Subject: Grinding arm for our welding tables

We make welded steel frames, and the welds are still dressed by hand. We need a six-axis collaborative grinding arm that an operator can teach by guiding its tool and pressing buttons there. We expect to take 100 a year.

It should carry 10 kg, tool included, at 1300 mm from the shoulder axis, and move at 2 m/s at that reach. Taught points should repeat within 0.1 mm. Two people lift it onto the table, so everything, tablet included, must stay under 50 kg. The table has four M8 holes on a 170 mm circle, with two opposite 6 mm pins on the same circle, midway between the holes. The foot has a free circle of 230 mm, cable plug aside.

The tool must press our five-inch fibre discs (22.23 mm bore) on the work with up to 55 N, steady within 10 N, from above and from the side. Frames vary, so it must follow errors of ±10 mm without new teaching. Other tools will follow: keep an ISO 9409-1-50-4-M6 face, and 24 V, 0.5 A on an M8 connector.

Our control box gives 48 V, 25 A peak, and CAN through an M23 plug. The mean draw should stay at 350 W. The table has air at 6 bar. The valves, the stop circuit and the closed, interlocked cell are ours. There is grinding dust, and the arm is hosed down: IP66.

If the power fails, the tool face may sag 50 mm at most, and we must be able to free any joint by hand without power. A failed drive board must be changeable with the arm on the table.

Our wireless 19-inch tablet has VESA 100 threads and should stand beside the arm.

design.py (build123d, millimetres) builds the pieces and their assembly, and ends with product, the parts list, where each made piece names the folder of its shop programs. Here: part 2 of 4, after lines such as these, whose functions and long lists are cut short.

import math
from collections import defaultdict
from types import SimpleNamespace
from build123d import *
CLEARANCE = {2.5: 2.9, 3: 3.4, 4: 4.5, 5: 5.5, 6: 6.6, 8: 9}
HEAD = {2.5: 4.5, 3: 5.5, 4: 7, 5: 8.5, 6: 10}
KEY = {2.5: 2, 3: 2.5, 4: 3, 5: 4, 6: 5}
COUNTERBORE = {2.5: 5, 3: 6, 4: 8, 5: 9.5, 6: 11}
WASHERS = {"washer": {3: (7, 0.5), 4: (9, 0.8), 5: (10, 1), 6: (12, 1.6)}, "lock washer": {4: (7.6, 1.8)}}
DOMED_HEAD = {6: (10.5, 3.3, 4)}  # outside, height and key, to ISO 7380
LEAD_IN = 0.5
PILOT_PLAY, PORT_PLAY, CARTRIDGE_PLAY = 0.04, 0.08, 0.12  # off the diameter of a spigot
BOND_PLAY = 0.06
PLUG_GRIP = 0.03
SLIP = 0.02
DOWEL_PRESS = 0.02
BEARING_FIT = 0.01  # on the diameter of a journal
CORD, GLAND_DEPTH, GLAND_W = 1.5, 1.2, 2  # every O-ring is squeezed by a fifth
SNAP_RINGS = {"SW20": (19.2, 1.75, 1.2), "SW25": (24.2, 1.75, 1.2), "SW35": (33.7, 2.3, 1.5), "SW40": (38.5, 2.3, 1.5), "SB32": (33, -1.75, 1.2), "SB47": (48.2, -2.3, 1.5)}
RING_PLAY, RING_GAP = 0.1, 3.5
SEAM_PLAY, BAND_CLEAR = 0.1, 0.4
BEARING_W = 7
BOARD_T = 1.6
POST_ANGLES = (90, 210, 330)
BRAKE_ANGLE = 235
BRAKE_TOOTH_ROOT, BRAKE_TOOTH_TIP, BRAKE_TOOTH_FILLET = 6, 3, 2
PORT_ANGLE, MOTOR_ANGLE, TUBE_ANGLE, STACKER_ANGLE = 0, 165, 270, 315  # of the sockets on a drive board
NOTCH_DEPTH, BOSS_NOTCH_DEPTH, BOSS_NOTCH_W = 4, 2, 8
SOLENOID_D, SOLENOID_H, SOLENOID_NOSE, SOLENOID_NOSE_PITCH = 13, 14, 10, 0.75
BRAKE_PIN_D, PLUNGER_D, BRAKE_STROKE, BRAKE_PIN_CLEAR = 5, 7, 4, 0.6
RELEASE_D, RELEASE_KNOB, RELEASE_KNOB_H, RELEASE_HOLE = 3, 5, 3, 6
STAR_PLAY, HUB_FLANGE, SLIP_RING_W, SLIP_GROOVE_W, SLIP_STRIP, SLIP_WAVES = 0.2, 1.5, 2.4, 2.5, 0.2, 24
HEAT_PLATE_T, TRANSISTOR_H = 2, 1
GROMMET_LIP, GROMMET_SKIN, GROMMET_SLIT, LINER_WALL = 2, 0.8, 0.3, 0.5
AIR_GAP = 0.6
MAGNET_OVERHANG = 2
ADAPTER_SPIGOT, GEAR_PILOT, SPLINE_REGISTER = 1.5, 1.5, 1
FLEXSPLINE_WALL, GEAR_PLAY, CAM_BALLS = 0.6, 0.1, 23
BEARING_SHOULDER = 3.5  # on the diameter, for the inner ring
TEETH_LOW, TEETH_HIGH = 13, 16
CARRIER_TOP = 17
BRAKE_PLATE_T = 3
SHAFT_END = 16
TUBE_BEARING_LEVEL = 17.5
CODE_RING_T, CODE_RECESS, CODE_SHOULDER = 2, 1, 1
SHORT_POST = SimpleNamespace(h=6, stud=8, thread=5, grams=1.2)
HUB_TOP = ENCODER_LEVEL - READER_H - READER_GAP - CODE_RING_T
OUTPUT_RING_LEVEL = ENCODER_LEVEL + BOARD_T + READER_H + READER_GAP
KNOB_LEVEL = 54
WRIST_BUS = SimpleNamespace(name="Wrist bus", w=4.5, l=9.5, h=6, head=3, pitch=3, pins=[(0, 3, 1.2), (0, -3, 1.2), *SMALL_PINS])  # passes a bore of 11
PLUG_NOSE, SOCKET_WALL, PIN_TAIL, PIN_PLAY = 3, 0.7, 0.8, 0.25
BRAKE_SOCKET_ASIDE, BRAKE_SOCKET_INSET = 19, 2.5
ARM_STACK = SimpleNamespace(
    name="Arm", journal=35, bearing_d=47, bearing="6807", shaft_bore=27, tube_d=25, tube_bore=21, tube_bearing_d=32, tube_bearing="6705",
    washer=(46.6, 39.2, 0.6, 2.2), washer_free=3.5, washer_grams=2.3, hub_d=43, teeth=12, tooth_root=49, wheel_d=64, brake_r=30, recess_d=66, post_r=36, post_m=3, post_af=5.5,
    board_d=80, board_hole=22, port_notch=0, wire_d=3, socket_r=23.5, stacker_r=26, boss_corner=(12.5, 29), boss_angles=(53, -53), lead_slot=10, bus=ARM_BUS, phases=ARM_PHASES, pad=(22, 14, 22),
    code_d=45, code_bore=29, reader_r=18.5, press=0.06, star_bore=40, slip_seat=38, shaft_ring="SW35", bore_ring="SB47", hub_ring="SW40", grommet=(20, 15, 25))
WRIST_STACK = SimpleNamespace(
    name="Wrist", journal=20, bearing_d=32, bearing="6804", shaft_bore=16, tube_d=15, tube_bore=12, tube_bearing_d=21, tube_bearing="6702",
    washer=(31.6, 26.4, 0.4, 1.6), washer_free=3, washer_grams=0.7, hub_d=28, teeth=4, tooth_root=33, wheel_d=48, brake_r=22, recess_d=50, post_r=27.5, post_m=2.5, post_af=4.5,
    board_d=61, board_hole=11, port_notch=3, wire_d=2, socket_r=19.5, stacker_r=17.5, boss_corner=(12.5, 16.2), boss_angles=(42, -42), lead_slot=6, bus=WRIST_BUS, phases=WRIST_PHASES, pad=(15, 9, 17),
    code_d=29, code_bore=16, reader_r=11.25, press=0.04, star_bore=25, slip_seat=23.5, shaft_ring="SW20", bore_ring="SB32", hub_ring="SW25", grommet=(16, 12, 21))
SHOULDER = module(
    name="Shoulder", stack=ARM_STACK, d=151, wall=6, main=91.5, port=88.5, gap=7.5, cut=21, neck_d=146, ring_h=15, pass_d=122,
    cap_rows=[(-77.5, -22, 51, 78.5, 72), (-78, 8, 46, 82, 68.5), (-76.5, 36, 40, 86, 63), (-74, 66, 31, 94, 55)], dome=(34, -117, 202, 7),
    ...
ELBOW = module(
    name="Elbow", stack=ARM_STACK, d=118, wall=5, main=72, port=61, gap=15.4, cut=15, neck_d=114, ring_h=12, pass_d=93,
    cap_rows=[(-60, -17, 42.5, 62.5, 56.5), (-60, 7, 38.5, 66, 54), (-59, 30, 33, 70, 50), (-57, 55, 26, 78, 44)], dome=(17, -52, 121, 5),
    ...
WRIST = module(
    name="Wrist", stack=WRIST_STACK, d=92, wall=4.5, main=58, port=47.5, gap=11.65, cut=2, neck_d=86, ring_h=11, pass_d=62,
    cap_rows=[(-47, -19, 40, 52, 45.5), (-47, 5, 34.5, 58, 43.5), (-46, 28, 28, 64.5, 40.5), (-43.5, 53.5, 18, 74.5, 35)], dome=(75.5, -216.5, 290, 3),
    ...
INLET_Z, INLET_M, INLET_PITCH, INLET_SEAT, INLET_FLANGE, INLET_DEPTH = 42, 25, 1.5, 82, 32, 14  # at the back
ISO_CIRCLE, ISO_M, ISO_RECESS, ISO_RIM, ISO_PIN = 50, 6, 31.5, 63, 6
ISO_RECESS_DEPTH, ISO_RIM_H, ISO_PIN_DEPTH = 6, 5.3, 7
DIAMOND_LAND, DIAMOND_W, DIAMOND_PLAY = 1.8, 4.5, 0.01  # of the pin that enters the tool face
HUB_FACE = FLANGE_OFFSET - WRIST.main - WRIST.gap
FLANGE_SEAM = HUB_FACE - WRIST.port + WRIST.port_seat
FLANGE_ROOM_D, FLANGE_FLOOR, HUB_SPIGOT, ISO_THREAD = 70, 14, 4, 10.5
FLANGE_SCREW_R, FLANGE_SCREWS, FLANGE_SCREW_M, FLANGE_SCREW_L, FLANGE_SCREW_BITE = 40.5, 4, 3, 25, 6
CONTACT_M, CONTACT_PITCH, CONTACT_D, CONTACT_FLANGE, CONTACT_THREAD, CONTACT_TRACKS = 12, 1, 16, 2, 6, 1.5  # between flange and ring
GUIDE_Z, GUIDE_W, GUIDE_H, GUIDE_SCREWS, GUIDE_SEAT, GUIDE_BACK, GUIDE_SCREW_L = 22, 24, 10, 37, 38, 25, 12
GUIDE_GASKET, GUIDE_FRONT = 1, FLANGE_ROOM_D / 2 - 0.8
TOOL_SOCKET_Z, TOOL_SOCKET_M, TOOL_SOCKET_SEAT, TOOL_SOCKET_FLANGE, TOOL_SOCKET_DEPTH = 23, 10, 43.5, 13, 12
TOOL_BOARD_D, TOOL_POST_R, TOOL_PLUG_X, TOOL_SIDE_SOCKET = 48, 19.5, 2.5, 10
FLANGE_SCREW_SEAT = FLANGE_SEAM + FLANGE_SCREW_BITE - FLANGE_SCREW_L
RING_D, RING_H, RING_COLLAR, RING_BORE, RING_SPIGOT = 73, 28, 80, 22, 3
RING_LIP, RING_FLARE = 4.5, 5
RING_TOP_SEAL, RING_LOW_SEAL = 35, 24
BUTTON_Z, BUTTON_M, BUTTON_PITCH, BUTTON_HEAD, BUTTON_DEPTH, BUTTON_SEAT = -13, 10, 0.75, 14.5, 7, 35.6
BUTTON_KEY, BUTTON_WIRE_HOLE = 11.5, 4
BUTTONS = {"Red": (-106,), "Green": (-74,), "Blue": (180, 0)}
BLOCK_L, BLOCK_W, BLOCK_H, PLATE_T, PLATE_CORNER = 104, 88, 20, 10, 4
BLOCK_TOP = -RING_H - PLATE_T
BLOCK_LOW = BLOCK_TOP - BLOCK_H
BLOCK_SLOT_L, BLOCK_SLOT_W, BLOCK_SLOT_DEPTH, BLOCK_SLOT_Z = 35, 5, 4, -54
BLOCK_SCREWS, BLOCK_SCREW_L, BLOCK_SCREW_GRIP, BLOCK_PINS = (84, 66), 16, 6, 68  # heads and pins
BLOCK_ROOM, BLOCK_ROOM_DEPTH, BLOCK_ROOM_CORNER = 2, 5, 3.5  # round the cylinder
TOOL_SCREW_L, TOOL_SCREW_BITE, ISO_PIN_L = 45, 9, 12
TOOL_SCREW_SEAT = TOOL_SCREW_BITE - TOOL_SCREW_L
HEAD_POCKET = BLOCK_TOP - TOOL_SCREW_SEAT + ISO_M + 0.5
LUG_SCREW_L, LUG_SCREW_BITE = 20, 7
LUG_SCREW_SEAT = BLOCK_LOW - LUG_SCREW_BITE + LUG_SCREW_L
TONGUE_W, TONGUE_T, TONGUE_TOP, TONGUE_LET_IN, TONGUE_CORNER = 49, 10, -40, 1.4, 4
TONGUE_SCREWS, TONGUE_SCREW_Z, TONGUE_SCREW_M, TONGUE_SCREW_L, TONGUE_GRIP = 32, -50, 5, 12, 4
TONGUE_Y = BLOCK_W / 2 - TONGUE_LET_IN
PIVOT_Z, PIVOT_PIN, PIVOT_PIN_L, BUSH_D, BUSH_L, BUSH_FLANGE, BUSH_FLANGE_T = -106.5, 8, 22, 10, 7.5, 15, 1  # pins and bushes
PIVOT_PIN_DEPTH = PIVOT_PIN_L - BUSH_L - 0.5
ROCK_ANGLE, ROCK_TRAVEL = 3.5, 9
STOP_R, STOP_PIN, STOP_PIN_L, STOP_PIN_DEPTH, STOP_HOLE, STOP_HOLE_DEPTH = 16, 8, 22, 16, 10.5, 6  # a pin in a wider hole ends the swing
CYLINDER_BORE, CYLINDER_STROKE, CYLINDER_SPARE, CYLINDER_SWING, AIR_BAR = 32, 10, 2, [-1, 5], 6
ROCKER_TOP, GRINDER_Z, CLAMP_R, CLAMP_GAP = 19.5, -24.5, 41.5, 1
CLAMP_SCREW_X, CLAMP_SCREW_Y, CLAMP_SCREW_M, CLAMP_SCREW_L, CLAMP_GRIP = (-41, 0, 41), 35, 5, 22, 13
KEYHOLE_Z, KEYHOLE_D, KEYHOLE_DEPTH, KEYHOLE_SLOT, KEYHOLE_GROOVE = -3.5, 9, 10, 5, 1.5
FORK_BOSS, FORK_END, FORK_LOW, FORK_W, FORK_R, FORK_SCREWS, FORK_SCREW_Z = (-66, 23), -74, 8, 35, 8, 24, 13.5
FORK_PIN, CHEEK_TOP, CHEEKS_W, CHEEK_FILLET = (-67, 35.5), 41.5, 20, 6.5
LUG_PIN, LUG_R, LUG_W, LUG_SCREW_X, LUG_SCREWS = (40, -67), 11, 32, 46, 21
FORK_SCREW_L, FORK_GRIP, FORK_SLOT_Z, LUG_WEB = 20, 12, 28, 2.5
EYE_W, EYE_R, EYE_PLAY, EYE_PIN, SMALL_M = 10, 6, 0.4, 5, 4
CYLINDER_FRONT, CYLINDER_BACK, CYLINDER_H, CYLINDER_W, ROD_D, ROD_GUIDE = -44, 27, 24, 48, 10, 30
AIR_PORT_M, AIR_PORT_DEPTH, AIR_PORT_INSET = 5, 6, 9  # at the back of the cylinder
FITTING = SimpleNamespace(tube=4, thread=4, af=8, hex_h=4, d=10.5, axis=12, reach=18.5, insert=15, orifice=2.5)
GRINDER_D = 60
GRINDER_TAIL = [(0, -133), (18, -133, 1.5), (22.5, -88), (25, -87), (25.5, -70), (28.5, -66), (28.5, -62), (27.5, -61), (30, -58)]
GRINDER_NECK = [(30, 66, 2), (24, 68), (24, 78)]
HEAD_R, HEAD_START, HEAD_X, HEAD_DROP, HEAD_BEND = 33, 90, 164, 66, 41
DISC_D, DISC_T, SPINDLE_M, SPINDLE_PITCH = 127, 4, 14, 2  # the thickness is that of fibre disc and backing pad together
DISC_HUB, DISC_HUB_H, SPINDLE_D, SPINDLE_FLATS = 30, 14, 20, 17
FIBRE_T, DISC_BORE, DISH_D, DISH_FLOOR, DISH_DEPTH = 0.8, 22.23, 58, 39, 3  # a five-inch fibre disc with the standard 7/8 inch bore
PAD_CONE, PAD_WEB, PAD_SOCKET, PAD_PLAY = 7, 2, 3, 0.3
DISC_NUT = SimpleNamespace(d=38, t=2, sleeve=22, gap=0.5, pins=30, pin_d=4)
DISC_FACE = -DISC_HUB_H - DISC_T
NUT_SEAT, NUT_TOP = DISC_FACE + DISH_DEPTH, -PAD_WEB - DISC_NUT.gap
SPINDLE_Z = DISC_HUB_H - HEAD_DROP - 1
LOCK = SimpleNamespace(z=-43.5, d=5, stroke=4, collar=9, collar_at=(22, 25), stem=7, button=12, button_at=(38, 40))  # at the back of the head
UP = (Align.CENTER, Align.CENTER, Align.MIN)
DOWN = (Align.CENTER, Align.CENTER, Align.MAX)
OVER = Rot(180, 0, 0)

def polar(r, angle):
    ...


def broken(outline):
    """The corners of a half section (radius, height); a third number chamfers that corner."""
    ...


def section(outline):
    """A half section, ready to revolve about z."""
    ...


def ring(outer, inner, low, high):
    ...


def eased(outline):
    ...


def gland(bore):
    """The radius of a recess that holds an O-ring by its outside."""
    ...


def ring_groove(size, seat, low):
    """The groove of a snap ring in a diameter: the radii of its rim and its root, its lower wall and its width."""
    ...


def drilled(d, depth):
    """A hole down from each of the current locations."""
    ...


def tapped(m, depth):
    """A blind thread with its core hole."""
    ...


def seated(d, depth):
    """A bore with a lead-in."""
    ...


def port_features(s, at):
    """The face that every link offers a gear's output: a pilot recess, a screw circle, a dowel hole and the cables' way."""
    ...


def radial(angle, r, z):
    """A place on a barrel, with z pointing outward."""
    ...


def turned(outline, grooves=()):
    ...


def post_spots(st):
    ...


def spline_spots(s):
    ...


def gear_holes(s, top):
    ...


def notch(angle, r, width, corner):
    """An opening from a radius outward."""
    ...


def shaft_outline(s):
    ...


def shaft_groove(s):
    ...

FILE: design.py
def make_shoulder_rotor_shaft():
    return turned(shaft_outline(SHOULDER), [shaft_groove(SHOULDER)])


def make_elbow_rotor_shaft():
    return turned(shaft_outline(ELBOW), [shaft_groove(ELBOW)])


def make_wrist_rotor_shaft():
    return turned(shaft_outline(WRIST), [shaft_groove(WRIST)])


def brake_hub_outline(st):
    """Pressed on the shaft's end, it carries the brake's star, the output tube's bearing and the rotor's code ring."""
    tail, bore, outer = BEARING_W + 0.5, (st.journal + BEARING_FIT - st.press) / 2, (st.tube_bearing_d - BEARING_FIT) / 2
    sleeve, web = (st.journal + BEARING_SHOULDER) / 2, st.tube_bearing_d / 2 - 1
    seat, flange = (st.star_bore - STAR_PLAY) / 2, TEETH_LOW - HUB_FLANGE
    return [(bore, tail, LEAD_IN), (sleeve, tail), (sleeve, flange), (st.hub_d / 2, flange), (st.hub_d / 2, TEETH_LOW), (seat, TEETH_LOW), (seat, HUB_TOP, 0.3),
            (outer, HUB_TOP, 0.3), (outer, TUBE_BEARING_LEVEL), (web, TUBE_BEARING_LEVEL), (web, SHAFT_END), (bore, SHAFT_END)]


def hub_grooves(st):
    """For the tolerance ring inside the star, and for the snap ring over it."""
    seat = st.star_bore - STAR_PLAY
    return [(seat / 2, st.slip_seat / 2, TEETH_LOW, SLIP_GROOVE_W), ring_groove(st.hub_ring, seat, TEETH_HIGH + RING_PLAY)]


def make_arm_brake_hub():
    return turned(brake_hub_outline(ARM_STACK), hub_grooves(ARM_STACK))


def make_wrist_brake_hub():
    return turned(brake_hub_outline(WRIST_STACK), hub_grooves(WRIST_STACK))


def brake_star(st):
    """Light and hardened, as the pin stops it dead. The rotor then slips in it, just under the gear's peak torque and above the holding torque."""
    root, tip = st.tooth_root / 2 - 1, st.wheel_d / 2
    with BuildPart() as part:
        with BuildSketch() as star:
            with PolarLocations(0, st.teeth):
                Polygon((root, -BRAKE_TOOTH_ROOT / 2), (tip, -BRAKE_TOOTH_TIP / 2), (tip, BRAKE_TOOTH_TIP / 2), (root, BRAKE_TOOTH_ROOT / 2), align=None)
            Circle(st.tooth_root / 2)
            fillet([v for v in star.vertices() if math.hypot(v.X, v.Y) < tip], BRAKE_TOOTH_FILLET)
        extrude(amount=TEETH_HIGH - TEETH_LOW)
        with Locations(OVER):
            seated(st.star_bore, TEETH_HIGH - TEETH_LOW)
    return part.part


def make_arm_brake_star():
    return brake_star(ARM_STACK)


def make_wrist_brake_star():
    return brake_star(WRIST_STACK)


def stack_disc(st, hole, post_hole, notches):
    """The outline that the plates and boards of a stack share."""
    with BuildSketch() as disc:
        Circle(st.board_d / 2)
        Circle(hole / 2, mode=Mode.SUBTRACT)
        with Locations(*post_spots(st)):
            Circle(post_hole / 2, mode=Mode.SUBTRACT)
        for sizes in notches:
            notch(*sizes)
    return disc.sketch


def wire_notches(st):
    """The ways of the motor's leads, and of a bus plug to the port where the housing leaves it no other."""
    plug_way = [(PORT_ANGLE, st.board_d / 2 - st.port_notch, st.bus.l + 2, 1.5)] if st.port_notch else []
    return [(MOTOR_ANGLE, st.board_d / 2 - NOTCH_DEPTH, st.lead_slot, 1.5), *plug_way]


def over_brake(st, z):
    return Locations((*polar(st.brake_r, BRAKE_ANGLE), z))


def brake_plate(st):
    with BuildPart() as part:
        extrude(stack_disc(st, st.hub_d + 2, CLEARANCE[st.post_m], wire_notches(st)), amount=BRAKE_PLATE_T)
        with over_brake(st, BRAKE_PLATE_T):
            drilled(SOLENOID_NOSE, BRAKE_PLATE_T)
    return part.part


def make_arm_brake_plate():
    return brake_plate(ARM_STACK)


def make_wrist_brake_plate():
    return brake_plate(WRIST_STACK)


def encoder_board(st):
    solenoid = (BRAKE_ANGLE, st.brake_r - SOLENOID_D / 2 - 0.5, SOLENOID_D + 1, SOLENOID_D / 2)
    with BuildPart() as part:
        extrude(stack_disc(st, st.tube_d + 1, st.post_m + 0.2, [*wire_notches(st), solenoid]), amount=BOARD_T)
    return part.part


def make_arm_encoder_board():
    return encoder_board(ARM_STACK)


def make_wrist_encoder_board():
    return encoder_board(WRIST_STACK)


def drive_sockets(st):
    """The sockets on a drive board: the bus toward the port, the bus toward the output tube, and the motor."""
    return [(c, Rot(0, 0, a) * Pos(st.socket_r, 0, 0)) for c, a in ((st.bus, PORT_ANGLE), (st.bus, TUBE_ANGLE), (st.phases, MOTOR_ANGLE))]


def stacker_place(st):
    return Rot(0, 0, STACKER_ANGLE) * Pos(st.stacker_r, 0, 0)


def brake_socket_place(st):
    return Rot(0, 0, BRAKE_ANGLE) * Pos(st.brake_r - BRAKE_SOCKET_INSET, BRAKE_SOCKET_ASIDE, 0) * Rot(0, 0, -90)


def pin_holes(c, at):
    for x, y, d in c.pins:
        with Locations(at * Pos(x, y, BOARD_T)):
            drilled(d + PIN_PLAY, BOARD_T)


def drive_board(st):
    bosses = [(a, st.board_d / 2 - BOSS_NOTCH_DEPTH, BOSS_NOTCH_W, 1) for a in st.boss_angles]  # room for the cap's bosses
    with BuildPart() as part:
        extrude(stack_disc(st, st.board_hole, st.post_m + 0.2, [*wire_notches(st), *bosses]), amount=BOARD_T)
        with over_brake(st, BOARD_T):
            drilled(RELEASE_HOLE, BOARD_T)
        for c, at in drive_sockets(st):
            pin_holes(c, at)
    return part.part


def make_arm_drive_board():
    return drive_board(ARM_STACK)


def make_wrist_drive_board():
    return drive_board(WRIST_STACK)


def heat_plate(st):
    openings = [(a, st.socket_r - st.bus.w / 2 - 2, max(st.bus.l, st.phases.l) + 3, 2) for a in (PORT_ANGLE, TUBE_ANGLE, MOTOR_ANGLE)]
    x, y = st.boss_corner
    with BuildPart() as part:
        extrude(stack_disc(st, st.grommet[0], CLEARANCE[st.post_m], openings), amount=HEAT_PLATE_T)
        with over_brake(st, HEAT_PLATE_T):
            drilled(RELEASE_HOLE, HEAT_PLATE_T)
        with BuildSketch():  # room for the cap's bosses
            with Locations(*[(x + st.board_d / 2, side * (y + st.board_d / 2)) for side in (-1, 1)]):
                RectangleRounded(st.board_d, st.board_d, 2)
        extrude(amount=HEAT_PLATE_T, mode=Mode.SUBTRACT)
    return part.part


def make_arm_heat_plate():
    return heat_plate(ARM_STACK)


def make_wrist_heat_plate():
    return heat_plate(WRIST_STACK)


# ================================================================ bought pieces inside the joints
def raceway(s, play):
    """Where the crossed rollers run, from the bottom up."""
    r, middle, half = s.race_d / 2 + play, s.gear_z + s.race_w / 2, s.race_w / 7
    return [(r, s.gear_z), (r, middle - half), (r + half, middle), (r, middle + half)]


def gear_outer_ring(s):
    r, top = (s.gear_d - SLIP) / 2, s.gear_z + s.race_w
    with BuildPart() as part:
        revolve(section([*raceway(s, GEAR_PLAY / 2), (s.race_d / 2 + GEAR_PLAY / 2, top), (r, top, 0.3), (r, s.gear_z, 0.3)]), Axis.Z)
        gear_holes(s, top)
    return part.part


def spline_thread(s):
    return s.spline_screw_l - (s.gear_z - s.spline_seat) + 1.5


def gear_inner_ring(s):
    """The output flange's screws pass through the circular spline and thread into it."""
    bore, top, register = s.pitch_d / 2 + 2, s.gear_z + s.race_w - 1, s.gear_z - SPLINE_REGISTER
    with BuildPart() as part:
        revolve(section([(s.spline_d / 2, s.gear_z), (s.spline_d / 2, register), (s.race_d / 2, register), *raceway(s, 0)[1:], (s.race_d / 2, top), (bore, top, 1), (bore, s.gear_z)]), Axis.Z)
        with Locations(*[Pos(x, y, s.gear_z) * OVER for x, y in spline_spots(s)]):
            drilled(s.gear_m, spline_thread(s))
    return part.part


def circular_spline(s):
    r, bore = (s.spline_d - SLIP) / 2, s.pitch_d / 2 + GEAR_PLAY
    with BuildPart() as part:
        revolve(section([(bore, s.spline_z, 0.3), (r, s.spline_z, LEAD_IN), (r, s.gear_z), (bore, s.gear_z)]), Axis.Z)
        with Locations(*[(x, y, s.gear_z) for x, y in spline_spots(s)]):
            drilled(CLEARANCE[s.gear_m], s.spline_h)
    return part.part


def flexspline(s):
    r, cup, brim = (s.gear_d - SLIP) / 2, s.pitch_d / 2, s.gear_z + s.race_w
    inner, low, sheet = cup - FLEXSPLINE_WALL, s.spline_z + 0.5, brim + FLEXSPLINE_WALL
    with BuildPart() as part:
        revolve(section([(inner, low), (cup, low), (cup, brim, 1), (r, brim), (r, s.adapter_z), (s.pilot_d / 2, s.adapter_z, 0.2), (s.pilot_d / 2, sheet), (inner, sheet, 1.4)]), Axis.Z)
        gear_holes(s, s.adapter_z)
    return part.part


def wave_generator(s):
    outer, ball, low = s.pitch_d - 2 * (FLEXSPLINE_WALL + GEAR_PLAY), s.pitch_d / 11, s.spline_z + 1
    track = outer - 1.4 * ball
    with BuildPart() as part:
        revolve(section(ring(outer, track + 0.8 * ball, low, s.cam_top)), Axis.Z)
        revolve(section(eased(ring(track - 0.8 * ball, s.cam_bore, low, s.cam_top))), Axis.Z)
        with Locations((0, 0, (low + s.cam_top) / 2)), PolarLocations(track / 2, CAM_BALLS):
            Sphere(ball / 2, rotation=(0, 0, 90))
    return part.part


def stator(s):
    with BuildPart() as part:
        revolve(section(eased(ring(s.motor_d, s.motor_gap_d, 0, s.stack_h))), Axis.Z)
        with PolarLocations(s.motor_gap_d / 2, s.slots):
            Box(2.4, 1.2, s.stack_h, align=UP, mode=Mode.SUBTRACT)
    return part.part


def windings(s):
    outer, inner, h = s.motor_d / 2 - s.rim, s.motor_gap_d / 2 + 1.3, s.winding_h
    with BuildPart() as part:
        for root, tip in ((0, -h), (s.stack_h, s.stack_h + h)):
            revolve(section([(inner, root), (outer, root), (outer, tip, h / 4), (inner, tip, h / 4)]), Axis.Z)
            with Locations((0, 0, tip)), PolarLocations((outer + inner) / 2, s.slots):
                Box(outer - inner + 2, 1, 1.5 * h, mode=Mode.SUBTRACT)
    return part.part


def magnet_rotor(s):
    outer = s.motor_gap_d - 2 * AIR_GAP
    with BuildPart() as part:
        revolve(section(eased(ring(outer, s.rotor_bore, -MAGNET_OVERHANG, s.stack_h + MAGNET_OVERHANG))), Axis.Z)
        with PolarLocations(outer / 2, s.poles):
            Box((outer - s.rotor_bore) / 2, 0.5, 4 * s.stack_h, mode=Mode.SUBTRACT)
    return part.part


def ball_track(bore, outside, width, play):
    """The inner ring's shoulder and groove; the balls and shields are drawn with the outer ring."""
    r, half = (bore + 0.32 * (outside - bore)) / 2 + play, width / 5
    return [(r, width / 2 - half), (r - (outside - bore) / 20, width / 2), (r, width / 2 + half)], r


def bearing_inner(bore, outside, width):
    groove, r = ball_track(bore, outside, width, 0)
    return turned([(bore / 2, 0, 0.3), (r, 0), *groove, (r, width), (bore / 2, width, 0.3)])


def bearing_outer(bore, outside, width):
    (balls, shield), race = ball_track(bore, outside, width, 0.03), (outside - 0.32 * (outside - bore)) / 2
    return turned([(race, 0), (outside / 2, 0, 0.3), (outside / 2, width, 0.3), (race, width), (race, width - 0.3), (shield, width - 0.3), *balls[::-1], (shield, 0.3), (race, 0.3)])


def wave_washer(st):
    outside, bore, t, high = st.washer
    rise, turns = (high - t) / 2, [math.radians(10 * k) for k in range(36)]
    rims = [Edge.make_spline([(d / 2 * math.cos(a), d / 2 * math.sin(a), rise + rise * math.cos(3 * a)) for a in turns], periodic=True) for d in (bore, outside)]
    with BuildPart() as part:
        extrude(Face.make_surface_from_curves(*rims), amount=t, dir=(0, 0, 1))
    return part.part


def o_ring(bore):
    with BuildPart() as part:
        Torus((bore + CORD) / 2, CORD / 2)
    return part.part


def slit(length):
    """Opens a ring toward x."""
    Box(SHOULDER.r, RING_GAP, 2 * length, align=(Align.MIN, Align.CENTER, Align.CENTER), mode=Mode.SUBTRACT)


def snap_ring(size):
    root, width, t = SNAP_RINGS[size]
    with BuildPart() as part:
        revolve(section(ring(root + 2 * width, root, 0, t)), Axis.Z)
        slit(t)
    return part.part


def tolerance_ring(st):
    """A strip of spring steel with waves, drawn as it is squeezed between hub and star."""
    inner, outer = (st.slip_seat - SLIP) / 2, (st.star_bore + SLIP) / 2
    wave, height = math.pi * inner / SLIP_WAVES, outer - inner - SLIP_STRIP
    with BuildPart() as part:
        with BuildSketch():
            Circle(outer)
            Circle(inner, mode=Mode.SUBTRACT)
            for r, start in ((outer, 0), (inner, 180 / SLIP_WAVES)):
                with PolarLocations(r, SLIP_WAVES, start):
                    Rectangle(2 * height, wave - SLIP_STRIP, mode=Mode.SUBTRACT)
        extrude(amount=SLIP_RING_W)
        slit(SLIP_RING_W)
    return part.part


def cable_liner(s):
    """It lines the output tube, and springs out into the chamfers at both ends."""
    r, low, top = s.stack.tube_bore / 2, s.output_z, s.back_z + OUTPUT_RING_LEVEL + CODE_RING_T
    with BuildPart() as part:
        revolve(section([(r + 0.3, low), (r + 1, low), (r, low + 1), (r, top - LEAD_IN), (r + LEAD_IN, top), (r - 0.2, top), (r - LINER_WALL, top - 0.3), (r - LINER_WALL, low + 0.8)]), Axis.Z)
        slit(top - low)
    return part.part


def rotor_code_ring(st):
    """It sits over the hub's end, with its two tracks upward."""
    r, recess, bore = st.code_d / 2, (st.star_bore - STAR_PLAY + BOND_PLAY) / 2, st.code_bore / 2
    return turned([(bore, 0), (recess, 0), (recess, -CODE_RECESS), (r, -CODE_RECESS, 0.25), (r, CODE_RING_T, 0.25), (bore, CODE_RING_T)])


def output_code_ring(st):
    """Its two tracks face downward."""
    return turned(ring(st.code_d, st.tube_d - CODE_SHOULDER, 0, CODE_RING_T))


def make_brake_solenoid():
    # z = 0 on the brake plate. The plunger is drawn in, as it is while the arm runs; its spring drops it between the star's teeth.
    (guide, room, tail), top = (d / 2 + 0.03 for d in (BRAKE_PIN_D, PLUNGER_D, RELEASE_D)), SOLENOID_H - 2
    return turned([(guide, -BRAKE_PLATE_T), (SOLENOID_NOSE / 2, -BRAKE_PLATE_T, 0.4), (SOLENOID_NOSE / 2, 0), (SOLENOID_D / 2, 0), (SOLENOID_D / 2, SOLENOID_H, LEAD_IN),
                   (tail, SOLENOID_H), (tail, top), (room, top), (room, 2), (guide, 2)])


def make_brake_pin():
    # Its knob stands over the heat plate: with the cap off, a pull frees the joint without power
    tip, knob = (z - CARRIER_TOP - BRAKE_PLATE_T for z in (TEETH_HIGH + BRAKE_PIN_CLEAR, KNOB_LEVEL))
    low, top, end = 2 + BRAKE_STROKE, SOLENOID_H - 2, knob + RELEASE_KNOB_H
    return turned([(0, tip), (BRAKE_PIN_D / 2, tip, 0.3), (BRAKE_PIN_D / 2, low), (PLUNGER_D / 2, low), (PLUNGER_D / 2, top), (RELEASE_D / 2, top), (RELEASE_D / 2, knob),
                   (RELEASE_KNOB / 2, knob), (RELEASE_KNOB / 2, end, LEAD_IN), (0, end)])


def standoff(st, post):
    with BuildPart() as part:
        with BuildSketch():
            RegularPolygon(st.post_af / 2, 6, major_radius=False, rotation=30)
        extrude(amount=post.h)
        Cylinder(st.post_m / 2, post.stud, align=DOWN)
        with Locations((0, 0, post.h)):
            drilled(st.post_m, post.thread)
    return part.part


def gap_pad(st):
    length, width, _ = st.pad
    with BuildPart() as part:
        Box(length, width, SHORT_POST.h - TRANSISTOR_H, align=DOWN)
    return part.part


def grommet(st):
    """Slit to go round the three wires once they are threaded; it keeps the joint's twist from their plug."""
    (groove, bore, lip), t = (d / 2 for d in st.grommet), HEAT_PLATE_T
    low, top = -GROMMET_LIP, t + GROMMET_LIP
    with BuildPart() as part:
        revolve(section([(bore, low, LEAD_IN), (lip, low, LEAD_IN), (lip, 0), (groove, 0), (groove, t), (lip, t), (lip, top, LEAD_IN), (0, top),
                         (0, top - GROMMET_SKIN), (bore, top - GROMMET_SKIN)]), Axis.Z)
        with Locations(*[(0, lane * st.bus.pitch, top) for lane in (-1, 0, 1)]):
            drilled(st.wire_d + 0.1, GROMMET_LIP)
        with Locations((0, -st.bus.pitch, low)):
            Box(GROMMET_SLIT, 2 * lip, top - low, align=(Align.CENTER, Align.MIN, Align.MIN), mode=Mode.SUBTRACT)
    return part.part


def keyed(c, grip=0.0):
    """The mouth of a socket, with one corner cut off for polarity."""
    with BuildSketch() as mouth:
        Rectangle(c.w - 2 * SOCKET_WALL + grip, c.l - 2 * SOCKET_WALL + grip)
        chamfer(mouth.vertices().group_by(Axis.Y)[-1].sort_by(Axis.X)[-1], 1)
    return mouth.sketch


def socket(c):
    with BuildPart() as part:
        Box(c.w, c.l, c.h, align=UP)
        extrude(Pos(0, 0, c.h) * keyed(c), amount=-PLUG_NOSE, mode=Mode.SUBTRACT)
        for x, y, d in c.pins:
            with Locations((x, y)):
                Cylinder(d / 2, BOARD_T + PIN_TAIL, align=DOWN)
    return part.part


def plug(c):
    # It shares its socket's origin
    with BuildPart() as part:
        with Locations((0, 0, c.h)):
            Box(c.w, c.l, c.head, align=UP)
        extrude(Pos(0, 0, c.h) * keyed(c, PLUG_GRIP), amount=-PLUG_NOSE)
    return part.part


def cap_screw(m, length, extra=None):
    # z = 0 on the face that bears on the work. Extra: a washer or a lock washer
    outside, t = WASHERS[extra][m] if extra else (HEAD[m], 0)
    under = [(outside / 2, 0), (outside / 2, t)] if t else []
    with BuildPart() as part:
        revolve(section([(0, t - length), (m / 2, t - length, 0.12 * m), (m / 2, 0), *under, (HEAD[m] / 2, t), (HEAD[m] / 2, t + m, m / 10), (0, t + m)]), Axis.Z)
        with BuildSketch(Plane.XY.offset(t + m)):
            RegularPolygon(KEY[m] / 2, 6, major_radius=False)
        extrude(amount=-0.55 * m, mode=Mode.SUBTRACT)
    return part.part

def button_screw(m, length):
    outside, high, key = DOMED_HEAD[m]
    crown, rim = (0.6 * key, high), (outside / 2, 0.15 * high)
    with BuildPart() as part:
        with BuildSketch(Plane.XZ):
            with BuildLine():
                Polyline(crown, (0, high), (0, -length), (0.4 * m, -length), (m / 2, 0.1 * m - length), (m / 2, 0), (outside / 2, 0), rim)
                RadiusArc(crown, rim, 0.6 * outside)
            make_face()
        revolve(axis=Axis.Z)
        with BuildSketch(Plane.XY.offset(high)):
            RegularPolygon(key / 2, 6, major_radius=False)
        extrude(amount=-0.6 * high, mode=Mode.SUBTRACT)
    return part.part


def dowel(d, length):
    return turned([(0, 0), (d / 2, 0, d / 10), (d / 2, length, d / 10), (0, length)])


def make_diamond_pin():
    """The tool face's rim centres the ring; this pin only clocks it, by two lands that lie across the line to the centre, which is x."""
    r, head, far = ISO_PIN / 2, (ISO_PIN - DIAMOND_PLAY) / 2, ISO_PIN
    with BuildPart() as part:
        revolve(section([(0, 0), (r, 0, r / 5), (r, ISO_PIN_DEPTH), (head, ISO_PIN_DEPTH), (head, ISO_PIN_L, r / 5), (0, ISO_PIN_L)]), Axis.Z)
        with BuildSketch(Plane.XY.offset(ISO_PIN_DEPTH)):
            with PolarLocations(0, 2):
                Polygon((DIAMOND_W / 2, 0), (DIAMOND_LAND / 2, -r), (far, -r), (far, r), (DIAMOND_LAND / 2, r), align=None)
        extrude(amount=ISO_PIN_L, mode=Mode.SUBTRACT)
    return part.part


# ================================================================ tool flange, teaching ring and grinder mount
def iso_screws():
    return PolarLocations(ISO_CIRCLE / 2, 4, 45)


def flange_hub_outline():
    s, spigot = WRIST, (FLANGE_ROOM_D - PILOT_PLAY) / 2
    return [(s.port_hole / 2, FLANGE_SEAM, 1), (spigot - 3, FLANGE_SEAM), (spigot - 3, FLANGE_SEAM - HUB_SPIGOT), (spigot, FLANGE_SEAM - HUB_SPIGOT, LEAD_IN),
            (spigot, FLANGE_SEAM), (s.r, FLANGE_SEAM, 0.3), (s.r, HUB_FACE, 0.3), (s.output_d / 2, HUB_FACE, LEAD_IN), (s.output_d / 2, HUB_FACE - s.recess),
            (s.port_hole / 2, HUB_FACE - s.recess)]


def make_flange_hub():
    with BuildPart() as part:
        revolve(section(flange_hub_outline()), Axis.Z)
        port_features(WRIST, Pos(0, 0, HUB_FACE - WRIST.port))
        with Locations(Pos(0, 0, FLANGE_SEAM) * OVER), PolarLocations(FLANGE_SCREW_R, FLANGE_SCREWS, 45):
            tapped(FLANGE_SCREW_M, FLANGE_SCREW_BITE + 1)
        with Locations(Pos(FLANGE_SCREW_R, 0, FLANGE_SEAM) * OVER):
            drilled(WRIST.dowel[0] - DOWEL_PRESS, WRIST.dowel[1] / 2)
    return part.part


def tool_flange_outline(bore=CONTACT_M):
    r, rim, room, sunk, floor = WRIST.r, (ISO_RIM - PILOT_PLAY) / 2, FLANGE_ROOM_D / 2, CONTACT_D / 2 + 0.25, ISO_RECESS_DEPTH + CONTACT_FLANGE
    return [(bore / 2, floor), (sunk, floor), (sunk, ISO_RECESS_DEPTH, 0.3), (ISO_RECESS / 2, ISO_RECESS_DEPTH), (ISO_RECESS / 2, 0, LEAD_IN), (rim, 0, LEAD_IN), (rim, ISO_RIM_H),
            (r, ISO_RIM_H, 1), (r, FLANGE_SEAM, 0.3), (room + GLAND_W, FLANGE_SEAM), (room + GLAND_W, FLANGE_SEAM - GLAND_DEPTH), (room, FLANGE_SEAM - GLAND_DEPTH, 0.3),
            (room, FLANGE_FLOOR), (bore / 2, FLANGE_FLOOR)]


def make_tool_flange():
    with BuildPart() as part:
        revolve(section(tool_flange_outline()), Axis.Z)
        with Locations(OVER), iso_screws():
            tapped(ISO_M, ISO_THREAD)
        with Locations(*[(*polar(TOOL_POST_R, a), FLANGE_FLOOR) for a in POST_ANGLES]):
            tapped(WRIST_STACK.post_m, SHORT_POST.stud + 1)
        with Locations((FLANGE_SCREW_R, 0, FLANGE_SEAM)):
            drilled(WRIST.dowel[0] + SLIP, WRIST.dowel[1] / 2 + 1)
        with Locations(Pos(ISO_CIRCLE / 2, 0, 0) * OVER):
            drilled(ISO_PIN, ISO_PIN_DEPTH)
        with Locations((0, 0, FLANGE_SCREW_SEAT)), PolarLocations(FLANGE_SCREW_R, FLANGE_SCREWS, 45):
            drilled(COUNTERBORE[FLANGE_SCREW_M], FLANGE_SEAM)
            Cylinder(CLEARANCE[FLANGE_SCREW_M] / 2, FLANGE_SEAM, align=UP, mode=Mode.SUBTRACT)
        with BuildSketch(Plane.XZ):  # window of the hand-guiding button
            with Locations((0, GUIDE_Z)):
                SlotOverall(GUIDE_W + 0.4, GUIDE_H + 0.4)
        extrude(amount=WRIST.d, mode=Mode.SUBTRACT)
        with Locations(*[Pos(x, -GUIDE_SEAT, GUIDE_Z) * Rot(90, 0, 0) for x in (-GUIDE_SCREWS / 2, GUIDE_SCREWS / 2)]):
            Cylinder(COUNTERBORE[2.5] / 2, WRIST.r, align=UP, mode=Mode.SUBTRACT)
            drilled(CLEARANCE[2.5], WRIST.r / 3)
        with Locations(radial(180, TOOL_SOCKET_SEAT, TOOL_SOCKET_Z)):
            Cylinder(TOOL_SOCKET_FLANGE / 2 + 0.5, WRIST.r, align=UP, mode=Mode.SUBTRACT)
            drilled(TOOL_SOCKET_M, WRIST.r / 3)
    return part.part


def teaching_ring_outline(bore=CONTACT_M):
    spigot, end, upper, lower = (ISO_RECESS - PILOT_PLAY) / 2, -RING_H - RING_SPIGOT, gland(RING_TOP_SEAL), gland(RING_LOW_SEAL)
    seal, web = end - SEAM_PLAY + GLAND_DEPTH, -GLAND_DEPTH - CONTACT_THREAD
    return [(RING_BORE / 2, seal), (lower, seal), (lower, end), (spigot, end, LEAD_IN), (spigot, -RING_H), (RING_D / 2, -RING_H, LEAD_IN), (RING_D / 2, -RING_FLARE),
            (RING_COLLAR / 2, 1), (RING_COLLAR / 2, RING_LIP, LEAD_IN), (ISO_RIM / 2, RING_LIP, LEAD_IN), (ISO_RIM / 2, 0), (upper, 0), (upper, -GLAND_DEPTH),
            (bore / 2, -GLAND_DEPTH), (bore / 2, web), (RING_BORE / 2, web)]


def make_teaching_ring():
    with BuildPart() as part:
        revolve(section(teaching_ring_outline()), Axis.Z)
        with iso_screws():
            drilled(CLEARANCE[ISO_M], RING_H)
        for place, more in ((Pos(ISO_CIRCLE / 2, 0, 0), -DOWEL_PRESS), (Pos(ISO_CIRCLE / 2, 0, -RING_H) * OVER, SLIP)):
            with Locations(place):
                drilled(ISO_PIN + more, ISO_PIN_DEPTH)
        with Locations(*[radial(a, BUTTON_SEAT, BUTTON_Z) for angles in BUTTONS.values() for a in angles]):
            Cylinder(BUTTON_HEAD / 2 + 0.25, RING_D, align=UP, mode=Mode.SUBTRACT)
            drilled(BUTTON_M, BUTTON_DEPTH + 1.5)
            drilled(BUTTON_M - BUTTON_PITCH, BUTTON_DEPTH + 3)
            drilled(BUTTON_WIRE_HOLE, BUTTON_SEAT - RING_BORE / 4)
    return part.part


def make_contact_socket():
    # It closes the tool face, flush with the floor of the recess, and bears five contact rings
    floor = ISO_RECESS_DEPTH + CONTACT_FLANGE
    return turned([(0, ISO_RECESS_DEPTH), (CONTACT_D / 2, ISO_RECESS_DEPTH, 0.3), (CONTACT_D / 2, floor), (CONTACT_M / 2, floor), (CONTACT_M / 2, FLANGE_FLOOR, LEAD_IN), (0, FLANGE_FLOOR)])


def make_contact_plug():
    # Its sprung pins meet the socket's rings as the teaching ring is screwed on; the buttons' leads push into its back
    with BuildPart() as part:
        with BuildSketch(Plane.XY.offset(-GLAND_DEPTH)):
            RegularPolygon(CONTACT_D / 2, 6, major_radius=False)
        extrude(amount=GLAND_DEPTH + ISO_RECESS_DEPTH - 1)
        with Locations((0, 0, -GLAND_DEPTH)):
            Cylinder(CONTACT_M / 2, CONTACT_THREAD, align=DOWN)
        with Locations(*[(*polar(k * CONTACT_TRACKS, 90 * k), ISO_RECESS_DEPTH) for k in range(5)]):
            Cylinder(0.45, 1, align=DOWN)
    return part.part


def block_screw_spots(z):
    return [(x * BLOCK_SCREWS[0] / 2, y * BLOCK_SCREWS[1] / 2, z) for x in (-1, 1) for y in (-1, 1)]


def block_pin_spots():
    return [(0, y * BLOCK_PINS / 2, BLOCK_TOP) for y in (-1, 1)]


def make_mount_plate():
    # It stays on the ring; the whole mount comes off it by four screws that are reached from above, beside the wrist
    with BuildPart() as part:
        with BuildSketch(Plane.XY.offset(BLOCK_TOP)) as outline:
            Rectangle(BLOCK_L, BLOCK_W)
            chamfer(outline.vertices(), PLATE_CORNER)
        extrude(amount=PLATE_T)
        with Locations((0, 0, -RING_H)):
            seated(ISO_RECESS, RING_SPIGOT + SEAM_PLAY)
            with iso_screws():
                drilled(CLEARANCE[ISO_M], PLATE_T)
            with Locations((ISO_CIRCLE / 2, 0)):
                drilled(ISO_PIN - DOWEL_PRESS, ISO_PIN_DEPTH)
        with Locations(*block_screw_spots(-RING_H)):
            drilled(CLEARANCE[ISO_M], PLATE_T)
            drilled(COUNTERBORE[ISO_M], PLATE_T - BLOCK_SCREW_GRIP)
        with Locations((0, 0, TOOL_SCREW_SEAT)), iso_screws():
            drilled(COUNTERBORE[ISO_M], PLATE_T)
        with Locations(*[Pos(spot) * OVER for spot in block_pin_spots()]):
            drilled(ISO_PIN + SLIP, ISO_PIN_DEPTH)
    return part.part


def cylinder_room():
    return Pos((CYLINDER_FRONT + CYLINDER_BACK) / 2, 0, BLOCK_LOW) * RectangleRounded(
        CYLINDER_BACK - CYLINDER_FRONT + 2 * BLOCK_ROOM, CYLINDER_W + 2 * BLOCK_ROOM, BLOCK_ROOM_CORNER, mode=Mode.PRIVATE)


def make_upper_block():
    room = cylinder_room()
    with BuildPart() as part:
        with Locations((0, 0, BLOCK_LOW)):
            Box(BLOCK_L, BLOCK_W, BLOCK_H, align=UP)
        extrude(room, amount=BLOCK_ROOM_DEPTH, mode=Mode.SUBTRACT)
        with BuildSketch(Plane.YZ.offset(-BLOCK_L / 2)):
            with Locations((0, BLOCK_SLOT_Z)):
                SlotOverall(BLOCK_SLOT_L, BLOCK_SLOT_W)
        extrude(amount=BLOCK_SLOT_DEPTH, mode=Mode.SUBTRACT)
        with Locations(*block_screw_spots(BLOCK_TOP)):
            drilled(ISO_M, BLOCK_H)
        with Locations(*block_pin_spots()):
            drilled(ISO_PIN - DOWEL_PRESS, ISO_PIN_L / 2)
        with Locations((0, 0, BLOCK_TOP)):
            with iso_screws():
                drilled(COUNTERBORE[ISO_M], HEAD_POCKET)
            with Locations((LUG_SCREW_X, -LUG_SCREWS / 2), (LUG_SCREW_X, LUG_SCREWS / 2)):
                drilled(CLEARANCE[SMALL_M], BLOCK_H)
                drilled(COUNTERBORE[SMALL_M], BLOCK_TOP - LUG_SCREW_SEAT)
        for side in (Plane.XZ, Plane.XZ.rotated((0, 0, 180))):  # seats of the tongues
            with BuildSketch(side.offset(TONGUE_Y)):
                with Locations((0, BLOCK_TOP)):
                    Rectangle(TONGUE_W + 0.1, BLOCK_H, align=(Align.CENTER, Align.MAX))
            extrude(amount=TONGUE_T, mode=Mode.SUBTRACT)
            with Locations(side.offset(TONGUE_Y)), Locations((-TONGUE_SCREWS / 2, TONGUE_SCREW_Z), (TONGUE_SCREWS / 2, TONGUE_SCREW_Z)):
                tapped(TONGUE_SCREW_M, TONGUE_SCREW_L - TONGUE_GRIP + 1.5)
    return part.part


def make_tongue():
    # Lies flat, inner face down, with its origin on the pivot
    with BuildPart() as part:
        with BuildSketch() as shape:
            Rectangle(TONGUE_W, TONGUE_TOP - PIVOT_Z, align=(Align.CENTER, Align.MIN))
            fillet(shape.vertices().group_by(Axis.Y)[-1], TONGUE_CORNER)
            Circle(TONGUE_W / 2)
        extrude(amount=TONGUE_T)
        with Locations(*[(x, TONGUE_SCREW_Z - PIVOT_Z, TONGUE_T) for x in (-TONGUE_SCREWS / 2, TONGUE_SCREWS / 2)]):
            drilled(CLEARANCE[TONGUE_SCREW_M], TONGUE_T)
            drilled(COUNTERBORE[TONGUE_SCREW_M], TONGUE_T - TONGUE_GRIP)
        with Locations(OVER):
            seated(BUSH_D, BUSH_L)
            with Locations((STOP_R, 0)):
                drilled(STOP_HOLE, STOP_HOLE_DEPTH)
    return part.part


def make_rocker():
    split_z = GRINDER_Z + CLAMP_GAP / 2
    with BuildPart() as part:
        with BuildSketch(Plane.YZ):
            with Locations((0, split_z)):
                Rectangle(2 * CLAMP_R, ROCKER_TOP - split_z, align=(Align.CENTER, Align.MIN))
            with Locations((0, GRINDER_Z)):
                Circle(GRINDER_D / 2, mode=Mode.SUBTRACT)
        extrude(amount=BLOCK_L / 2, both=True)
        with Locations(*[Pos(x, y, split_z) * OVER for x in CLAMP_SCREW_X for y in (-CLAMP_SCREW_Y, CLAMP_SCREW_Y)]):
            tapped(CLAMP_SCREW_M, CLAMP_SCREW_L - CLAMP_GRIP + 1)
        for side in (Plane.XZ, Plane.XZ.rotated((0, 0, 180))):
            with Locations(side.offset(CLAMP_R)):
                seated(PIVOT_PIN - DOWEL_PRESS, PIVOT_PIN_DEPTH)
                with Locations((STOP_R, 0)):
                    seated(STOP_PIN - DOWEL_PRESS, STOP_PIN_DEPTH)
                with Locations(*[(x, KEYHOLE_Z) for x in CLAMP_SCREW_X[::2]]):
                    drilled(KEYHOLE_D, KEYHOLE_DEPTH)
            with BuildSketch(side.offset(CLAMP_R)):
                with Locations(*[(x, KEYHOLE_Z) for x in CLAMP_SCREW_X[::2]]):
                    Rectangle(KEYHOLE_SLOT, CLAMP_R, align=(Align.CENTER, Align.MAX))
            extrude(amount=-KEYHOLE_GROOVE, mode=Mode.SUBTRACT)
        with Locations(*[Pos(-BLOCK_L / 2, y, FORK_SCREW_Z) * Rot(0, -90, 0) for y in (-FORK_SCREWS / 2, FORK_SCREWS / 2)]):
            tapped(SMALL_M, FORK_SCREW_L - FORK_GRIP + 1.5)
    return part.part


def make_clamp_cap():
    # Its origin lies on the grinder's axis
    with BuildPart() as part:
        with BuildSketch(Plane.YZ):
            Circle(CLAMP_R)
            Circle(GRINDER_D / 2, mode=Mode.SUBTRACT)
            with Locations((0, -CLAMP_GAP / 2)):
                Rectangle(3 * CLAMP_R, 2 * CLAMP_R, align=(Align.CENTER, Align.MIN), mode=Mode.SUBTRACT)
        extrude(amount=BLOCK_L / 2, both=True)
        with Locations(*[(x, y, -CLAMP_GRIP) for x in CLAMP_SCREW_X for y in (-CLAMP_SCREW_Y, CLAMP_SCREW_Y)]):
            drilled(COUNTERBORE[CLAMP_SCREW_M], CLAMP_R)
            Cylinder(CLEARANCE[CLAMP_SCREW_M] / 2, CLAMP_R, align=UP, mode=Mode.SUBTRACT)
    return part.part


def fork_side(cheek=False):
    """The fork's foot with its boss, or its outline across the two cheeks that stand on it."""
    z, inner = FORK_BOSS[1], 2 * FORK_PIN[0] - FORK_END
    with BuildSketch(Plane.XZ) as side:
        with BuildLine():
            foot = Polyline((FORK_END, z), (FORK_END, FORK_LOW), (-BLOCK_L / 2, FORK_LOW), (-BLOCK_L / 2, ROCKER_TOP))
            crown = CenterArc(FORK_BOSS, FORK_R, 180, -135)
            Line(crown @ 1, foot @ 1)
        make_face()
        if cheek:
            with Locations((FORK_END, z)):
                Rectangle(inner - FORK_END, CHEEK_TOP - z, align=(Align.MIN, Align.MIN))
            fillet(side.vertices().sort_by_distance((inner, z, 0))[0], CHEEK_FILLET)
    return side.sketch


def make_rocker_fork():
    x, _ = FORK_PIN
    foot, cheeks = fork_side(), fork_side(cheek=True)
    with BuildPart() as part:
        extrude(foot, amount=FORK_W / 2, both=True)
        extrude(cheeks, amount=CHEEKS_W / 2, both=True)
        for (at, z), d in ((FORK_PIN, EYE_PIN - DOWEL_PRESS), (FORK_BOSS, EYE_PIN)):
            with Locations(Pos(at, -FORK_W / 2, z) * Rot(90, 0, 0)):
                drilled(d, FORK_W)
        with Locations((x, 0, FORK_SLOT_Z)):
            Box(5 * FORK_R, EYE_W + EYE_PLAY, 4 * FORK_R, align=UP, mode=Mode.SUBTRACT)
        with Locations(*[Pos(-BLOCK_L / 2 - FORK_GRIP, y, FORK_SCREW_Z) * Rot(0, 90, 0) for y in (-FORK_SCREWS / 2, FORK_SCREWS / 2)]):
            drilled(COUNTERBORE[SMALL_M], FORK_W)
            Cylinder(CLEARANCE[SMALL_M] / 2, FORK_GRIP, align=UP, mode=Mode.SUBTRACT)
    return part.part


def lug_side():
    with BuildSketch(Plane.XZ) as side:
        with Locations((LUG_PIN[0], BLOCK_LOW - LUG_R)):
            Rectangle(2 * LUG_R, LUG_R, align=(Align.CENTER, Align.MIN))
            Circle(LUG_R)
    return side.sketch


def make_cylinder_lug():
    x, z = LUG_PIN
    with BuildPart() as part:
        extrude(lug_side(), amount=LUG_W / 2, both=True)
        with Locations(Pos(x, -LUG_W / 2, z) * Rot(90, 0, 0)):
            drilled(EYE_PIN - DOWEL_PRESS, LUG_W)
        with Locations((x, 0, BLOCK_LOW - LUG_WEB)):
            Box(4 * LUG_R, EYE_W + EYE_PLAY, 4 * LUG_R, align=DOWN, mode=Mode.SUBTRACT)
        with Locations(*[(LUG_SCREW_X, y, BLOCK_LOW) for y in (-LUG_SCREWS / 2, LUG_SCREWS / 2)]):
            tapped(SMALL_M, LUG_SCREW_BITE + 1.5)
    return part.part


def rocked(x, z):
    """Where a point of the rocker lies in the tool's frame."""
    point = (Pos(0, 0, PIVOT_Z) * Rot(0, ROCK_ANGLE, 0) * Pos(x, 0, z)).position
    return point.X, point.Z


def air_ports():
    """At the back of the cylinder, with z outward and x the way that each hose leaves."""
    ends = (CYLINDER_FRONT + AIR_PORT_INSET, 180), (CYLINDER_BACK - AIR_PORT_INSET, 0)
    return [Pos(x, CYLINDER_W / 2, LUG_PIN[1]) * Rot(-90, 0, 0) * Rot(0, 0, turn) for x, turn in ends]


def make_air_fitting():
    f = FITTING
    with BuildPart() as part:
        with BuildSketch():
            RegularPolygon(f.af / 2, 6, major_radius=False)
        extrude(amount=f.hex_h)
        Cylinder(AIR_PORT_M / 2, f.thread, align=DOWN)
        with Locations((0, 0, f.hex_h)):
            Cylinder(f.d / 2 - 0.2, f.axis - f.hex_h, align=UP)
        with Locations(Pos(f.reach, 0, f.axis) * Rot(0, 90, 0)):
            Cylinder(f.d / 2, f.reach + f.d / 2, align=DOWN)
            drilled(f.tube + 0.2, f.insert)
            drilled(f.orifice + 0.2, f.reach + f.orifice)
        with Locations((0, 0, f.axis)):
            drilled(f.orifice, f.axis + f.thread)
    return part.part


def make_air_cylinder():
    x, z = LUG_PIN
    with BuildPart() as part:
        with BuildSketch(Plane.YZ.offset(CYLINDER_FRONT)):
            with Locations((0, z)):
                RectangleRounded(CYLINDER_W, CYLINDER_H, 3)
        extrude(amount=CYLINDER_BACK - CYLINDER_FRONT)
        with BuildSketch(Plane.XZ):  # rear eye
            with Locations(LUG_PIN):
                Rectangle(x - CYLINDER_BACK, 2 * EYE_R, align=(Align.MAX, Align.CENTER))
                Circle(EYE_R)
                Circle(EYE_PIN / 2 + 0.03, mode=Mode.SUBTRACT)
        extrude(amount=EYE_W / 2, both=True)
        with Locations(Pos(CYLINDER_FRONT, 0, z) * Rot(0, -90, 0)):
            drilled(ROD_D + 0.1, ROD_GUIDE + CYLINDER_SPARE)
        with Locations(*air_ports()):
            drilled(AIR_PORT_M, AIR_PORT_DEPTH)
    return part.part


def make_piston_rod():
    x, z = rocked(*FORK_PIN)
    with BuildPart() as part:
        with BuildSketch(Plane.XZ):
            with Locations((x, z)):
                Rectangle(EYE_R + 2, 2 * EYE_R, align=(Align.MIN, Align.CENTER))
                Circle(EYE_R)
                Circle(EYE_PIN / 2 + 0.03, mode=Mode.SUBTRACT)
        extrude(amount=EYE_W / 2, both=True)
        with Locations(Pos(x + EYE_R, 0, LUG_PIN[1]) * Rot(0, 90, 0)):
            Cylinder(ROD_D / 2 - 0.01, CYLINDER_FRONT + ROD_GUIDE - x - EYE_R, align=UP)
    return part.part


def lock_place(z):
    """On the spindle's axis, with z toward the lock's button."""
    return Pos(0, 0, z) * Rot(-90, 0, 0)


def make_grinder():
    # Its origin lies on the barrel's axis, under the pivot
    flare = HEAD_START - GRINDER_NECK[-1][1]
    with BuildPart() as part:
        with BuildSketch():
            with BuildLine():
                Polyline(*[(x, r) for r, x in broken([*GRINDER_TAIL, *GRINDER_NECK])])
                RadiusArc(GRINDER_NECK[-1][::-1], (HEAD_START, HEAD_R - 1), -1.2 * flare)
                Polyline((HEAD_START, HEAD_R - 1), (HEAD_START, 0), GRINDER_TAIL[0][::-1])
            make_face()
        revolve(axis=Axis.X)
        with BuildLine(Plane.XZ) as path:
            FilletPolyline((HEAD_START, 0), (HEAD_X, 0), (HEAD_X, -HEAD_DROP), radius=HEAD_BEND)
        with BuildSketch(Plane.YZ.offset(HEAD_START)):
            Circle(HEAD_R)
        sweep(path=path.line)
        with Locations(Pos(HEAD_X, 0, -HEAD_DROP) * OVER):
            drilled(DISH_D + 2, PAD_CONE)  # room for the back of the pad
            drilled(DISC_HUB + 4, DISC_HUB_H + 3)
            drilled(SPINDLE_D + 0.1, HEAD_DROP / 2)
        with Locations(Pos(GRINDER_TAIL[0][1], 0, 0) * Rot(0, -90, 0)):  # G1/4 air inlet
            drilled(13.2, 12)
        with Locations(Pos(HEAD_X, 0, 0) * lock_place(LOCK.z)):  # guide of the spindle lock
            for d, low, high in ((LOCK.d, 0, LOCK.collar_at[0]), (LOCK.collar, LOCK.collar_at[0] - LOCK.stroke, LOCK.collar_at[1]), (LOCK.stem, LOCK.collar_at[1], HEAD_R + 1)):
                with Locations((0, 0, high)):
                    drilled(d + 0.06, high - low)
    return part.part


def make_grinder_spindle():
    # z = 0 on the shoulder that the backing pad bears on
    top = HEAD_DROP / 2 - DISC_HUB_H
    with BuildPart() as part:
        revolve(section([(0, -DISC_HUB_H), (SPINDLE_M / 2, -DISC_HUB_H, 1), (SPINDLE_M / 2, 0), (SPINDLE_D / 2, 0), (SPINDLE_D / 2, top), (0, top)]), Axis.Z)
        with GridLocations(SPINDLE_FLATS + SPINDLE_D, 0, 2, 1):  # two flats drive the pad
            Box(SPINDLE_D, SPINDLE_D, PAD_SOCKET + 1, align=UP, mode=Mode.SUBTRACT)
        with Locations(lock_place(LOCK.z - SPINDLE_Z) * Pos(0, 0, SPINDLE_D / 2)):
            drilled(LOCK.d + 0.4, LOCK.stroke)
    return part.part


def make_spindle_lock():
    # A thumb presses it into the spindle while the disc is changed, and its spring brings it back
    tip, (low, high), (neck, end) = SPINDLE_D / 2 + 0.5, LOCK.collar_at, LOCK.button_at
    return turned([(0, tip), (LOCK.d / 2, tip, LEAD_IN), (LOCK.d / 2, low), (LOCK.collar / 2, low), (LOCK.collar / 2, high), (LOCK.stem / 2, high), (LOCK.stem / 2, neck),
                   (LOCK.button / 2, neck), (LOCK.button / 2, end, LEAD_IN), (0, end)])


def dished(z):
    """A face of the fibre disc, from its bore to its rim."""
    return [(DISC_BORE / 2, z + DISH_DEPTH), (DISH_FLOOR / 2, z + DISH_DEPTH), (DISH_D / 2, z), (DISC_D / 2, z)]


def make_backing_pad():
    # It backs the fibre disc out to the rim
    bore, back = (SPINDLE_M + PAD_PLAY) / 2, -DISC_HUB_H
    with BuildPart() as part:
        revolve(section([*dished(DISC_FACE + FIBRE_T), (DISC_D / 2, back, 1), (DISH_D / 2, back), (DISC_HUB / 2, back + PAD_CONE), (DISC_HUB / 2, PAD_SOCKET),
                         (bore, PAD_SOCKET), (bore, -PAD_WEB), (DISC_BORE / 2, -PAD_WEB)]), Axis.Z)
        with BuildSketch():  # socket for the spindle's flats
            Circle((SPINDLE_D + PAD_PLAY) / 2)
            Rectangle(SPINDLE_FLATS + PAD_PLAY, DISC_HUB, mode=Mode.INTERSECT)
        extrude(amount=PAD_SOCKET, mode=Mode.SUBTRACT)
        chamfer(part.faces().sort_by(Axis.Z)[-1].inner_wires()[0].edges(), LEAD_IN)
    return part.part


def make_grinding_disc():
    # Coated abrasive on vulcanised fibre; the nut draws its middle into the pad's dish
    return turned([*dished(DISC_FACE), *reversed(dished(DISC_FACE + FIBRE_T))])


def make_disc_nut():
    # Its sleeve centres disc and pad, its flange lies sunk behind the abrasive face, and grinding tightens it
    n, low = DISC_NUT, NUT_SEAT - DISC_NUT.t
    with BuildPart() as part:
        revolve(section([(SPINDLE_M / 2, low), (n.d / 2, low, LEAD_IN), (n.d / 2, NUT_SEAT), (n.sleeve / 2, NUT_SEAT), (n.sleeve / 2, NUT_TOP, LEAD_IN), (SPINDLE_M / 2, NUT_TOP)]), Axis.Z)
        with Locations((0, 0, NUT_SEAT)), PolarLocations(n.pins / 2, 2):  # for a pin spanner
            drilled(n.pin_d, n.t)
    return part.part


def guide_block(radius):
    """The guide button's body, out to a radius."""
    with BuildPart() as part:
        with BuildSketch(Plane.XZ.offset(GUIDE_BACK)):
            with Locations((0, GUIDE_Z)):
                RectangleRounded(GUIDE_SCREWS + 7, GUIDE_H + 4, 2)
        extrude(amount=WRIST.r)
        Cylinder(radius, FLANGE_SEAM, align=UP, mode=Mode.INTERSECT)
        with Locations(*[Pos(x, -GUIDE_BACK, GUIDE_Z) * Rot(-90, 0, 0) for x in (-GUIDE_SCREWS / 2, GUIDE_SCREWS / 2)]):
            drilled(2.5, WRIST.r)
    return part.part


def make_guide_button():
    return guide_block(GUIDE_FRONT)


def make_guide_button_gasket():
    with BuildPart() as part:
        add(guide_block(GUIDE_FRONT + GUIDE_GASKET))
        Cylinder(GUIDE_FRONT, FLANGE_SEAM, align=UP, mode=Mode.SUBTRACT)
        with BuildSketch(Plane.XZ):
            with Locations((0, GUIDE_Z)):
                SlotOverall(GUIDE_W + 0.4, GUIDE_H + 0.4)
        extrude(amount=WRIST.r, mode=Mode.SUBTRACT)
    return part.part


def make_guide_button_key():
    with BuildPart() as part:
        with BuildSketch(Plane.XZ.offset(GUIDE_BACK)):
            with Locations((0, GUIDE_Z)):
                SlotOverall(GUIDE_W, GUIDE_H)
        extrude(amount=WRIST.r + 2 - GUIDE_BACK)
        fillet(part.faces().sort_by(Axis.Y)[0].edges(), 2.5)
        Cylinder(GUIDE_FRONT, FLANGE_SEAM, align=UP, mode=Mode.SUBTRACT)
    return part.part


def make_button_body():
    key = BUTTON_KEY / 2
    return turned([(0, -BUTTON_DEPTH), (BUTTON_M / 2, -BUTTON_DEPTH, LEAD_IN), (BUTTON_M / 2, 0), (BUTTON_HEAD / 2, 0), (BUTTON_HEAD / 2, 2, 0.6),
                   (key, 2), (key, 1.3), (key + 0.6, 1.3), (key + 0.6, 0.6), (0, 0.6)])


def make_button_key():
    with BuildPart() as part:
        with Locations((0, 0, 0.6)):
            Cylinder(BUTTON_KEY / 2 - 0.05, 3.4, align=UP)
            Cylinder(BUTTON_KEY / 2 + 0.5, 0.7, align=UP)
        fillet(part.edges().sort_by(Axis.Z)[-1], 1.8)
    return part.part


def make_tool_board():
    with BuildPart() as part:
        with BuildSketch():
            Circle(TOOL_BOARD_D / 2)
            with Locations(*[polar(TOOL_POST_R, a) for a in POST_ANGLES]):
                Circle(WRIST_STACK.post_m / 2 + 0.1, mode=Mode.SUBTRACT)
        extrude(amount=BOARD_T)
        pin_holes(WRIST_BUS, Pos(TOOL_PLUG_X, 0, 0))
    return part.part


def make_tool_socket():
    flange, nose = TOOL_SOCKET_FLANGE / 2, 4
    return turned([(0, -TOOL_SOCKET_DEPTH), (TOOL_SOCKET_M / 2, -TOOL_SOCKET_DEPTH, LEAD_IN), (TOOL_SOCKET_M / 2, 0), (flange, 0), (flange, nose, LEAD_IN),
                   (4, nose), (4, 0.5), (2.7, 0.5), (2.7, nose - 0.5), (0, nose - 0.5)])


def make_inlet():
    flange, barrel, nose = INLET_FLANGE / 2, 11.5, 20
    return turned([(0, -INLET_DEPTH), (INLET_M / 2, -INLET_DEPTH, 1), (INLET_M / 2, 0), (flange, 0), (flange, 4, LEAD_IN), (barrel, 4), (barrel, nose, 1),
                   (barrel - 2, nose), (barrel - 2, 8), (0, 8)])


def make_pivot_bush():
    low = BUSH_FLANGE_T - BUSH_L
    return turned([(PIVOT_PIN / 2 + 0.02, low), (BUSH_D / 2, low, 0.3), (BUSH_D / 2, 0), (BUSH_FLANGE / 2, 0), (BUSH_FLANGE / 2, BUSH_FLANGE_T), (PIVOT_PIN / 2 + 0.02, BUSH_FLANGE_T, LEAD_IN)])
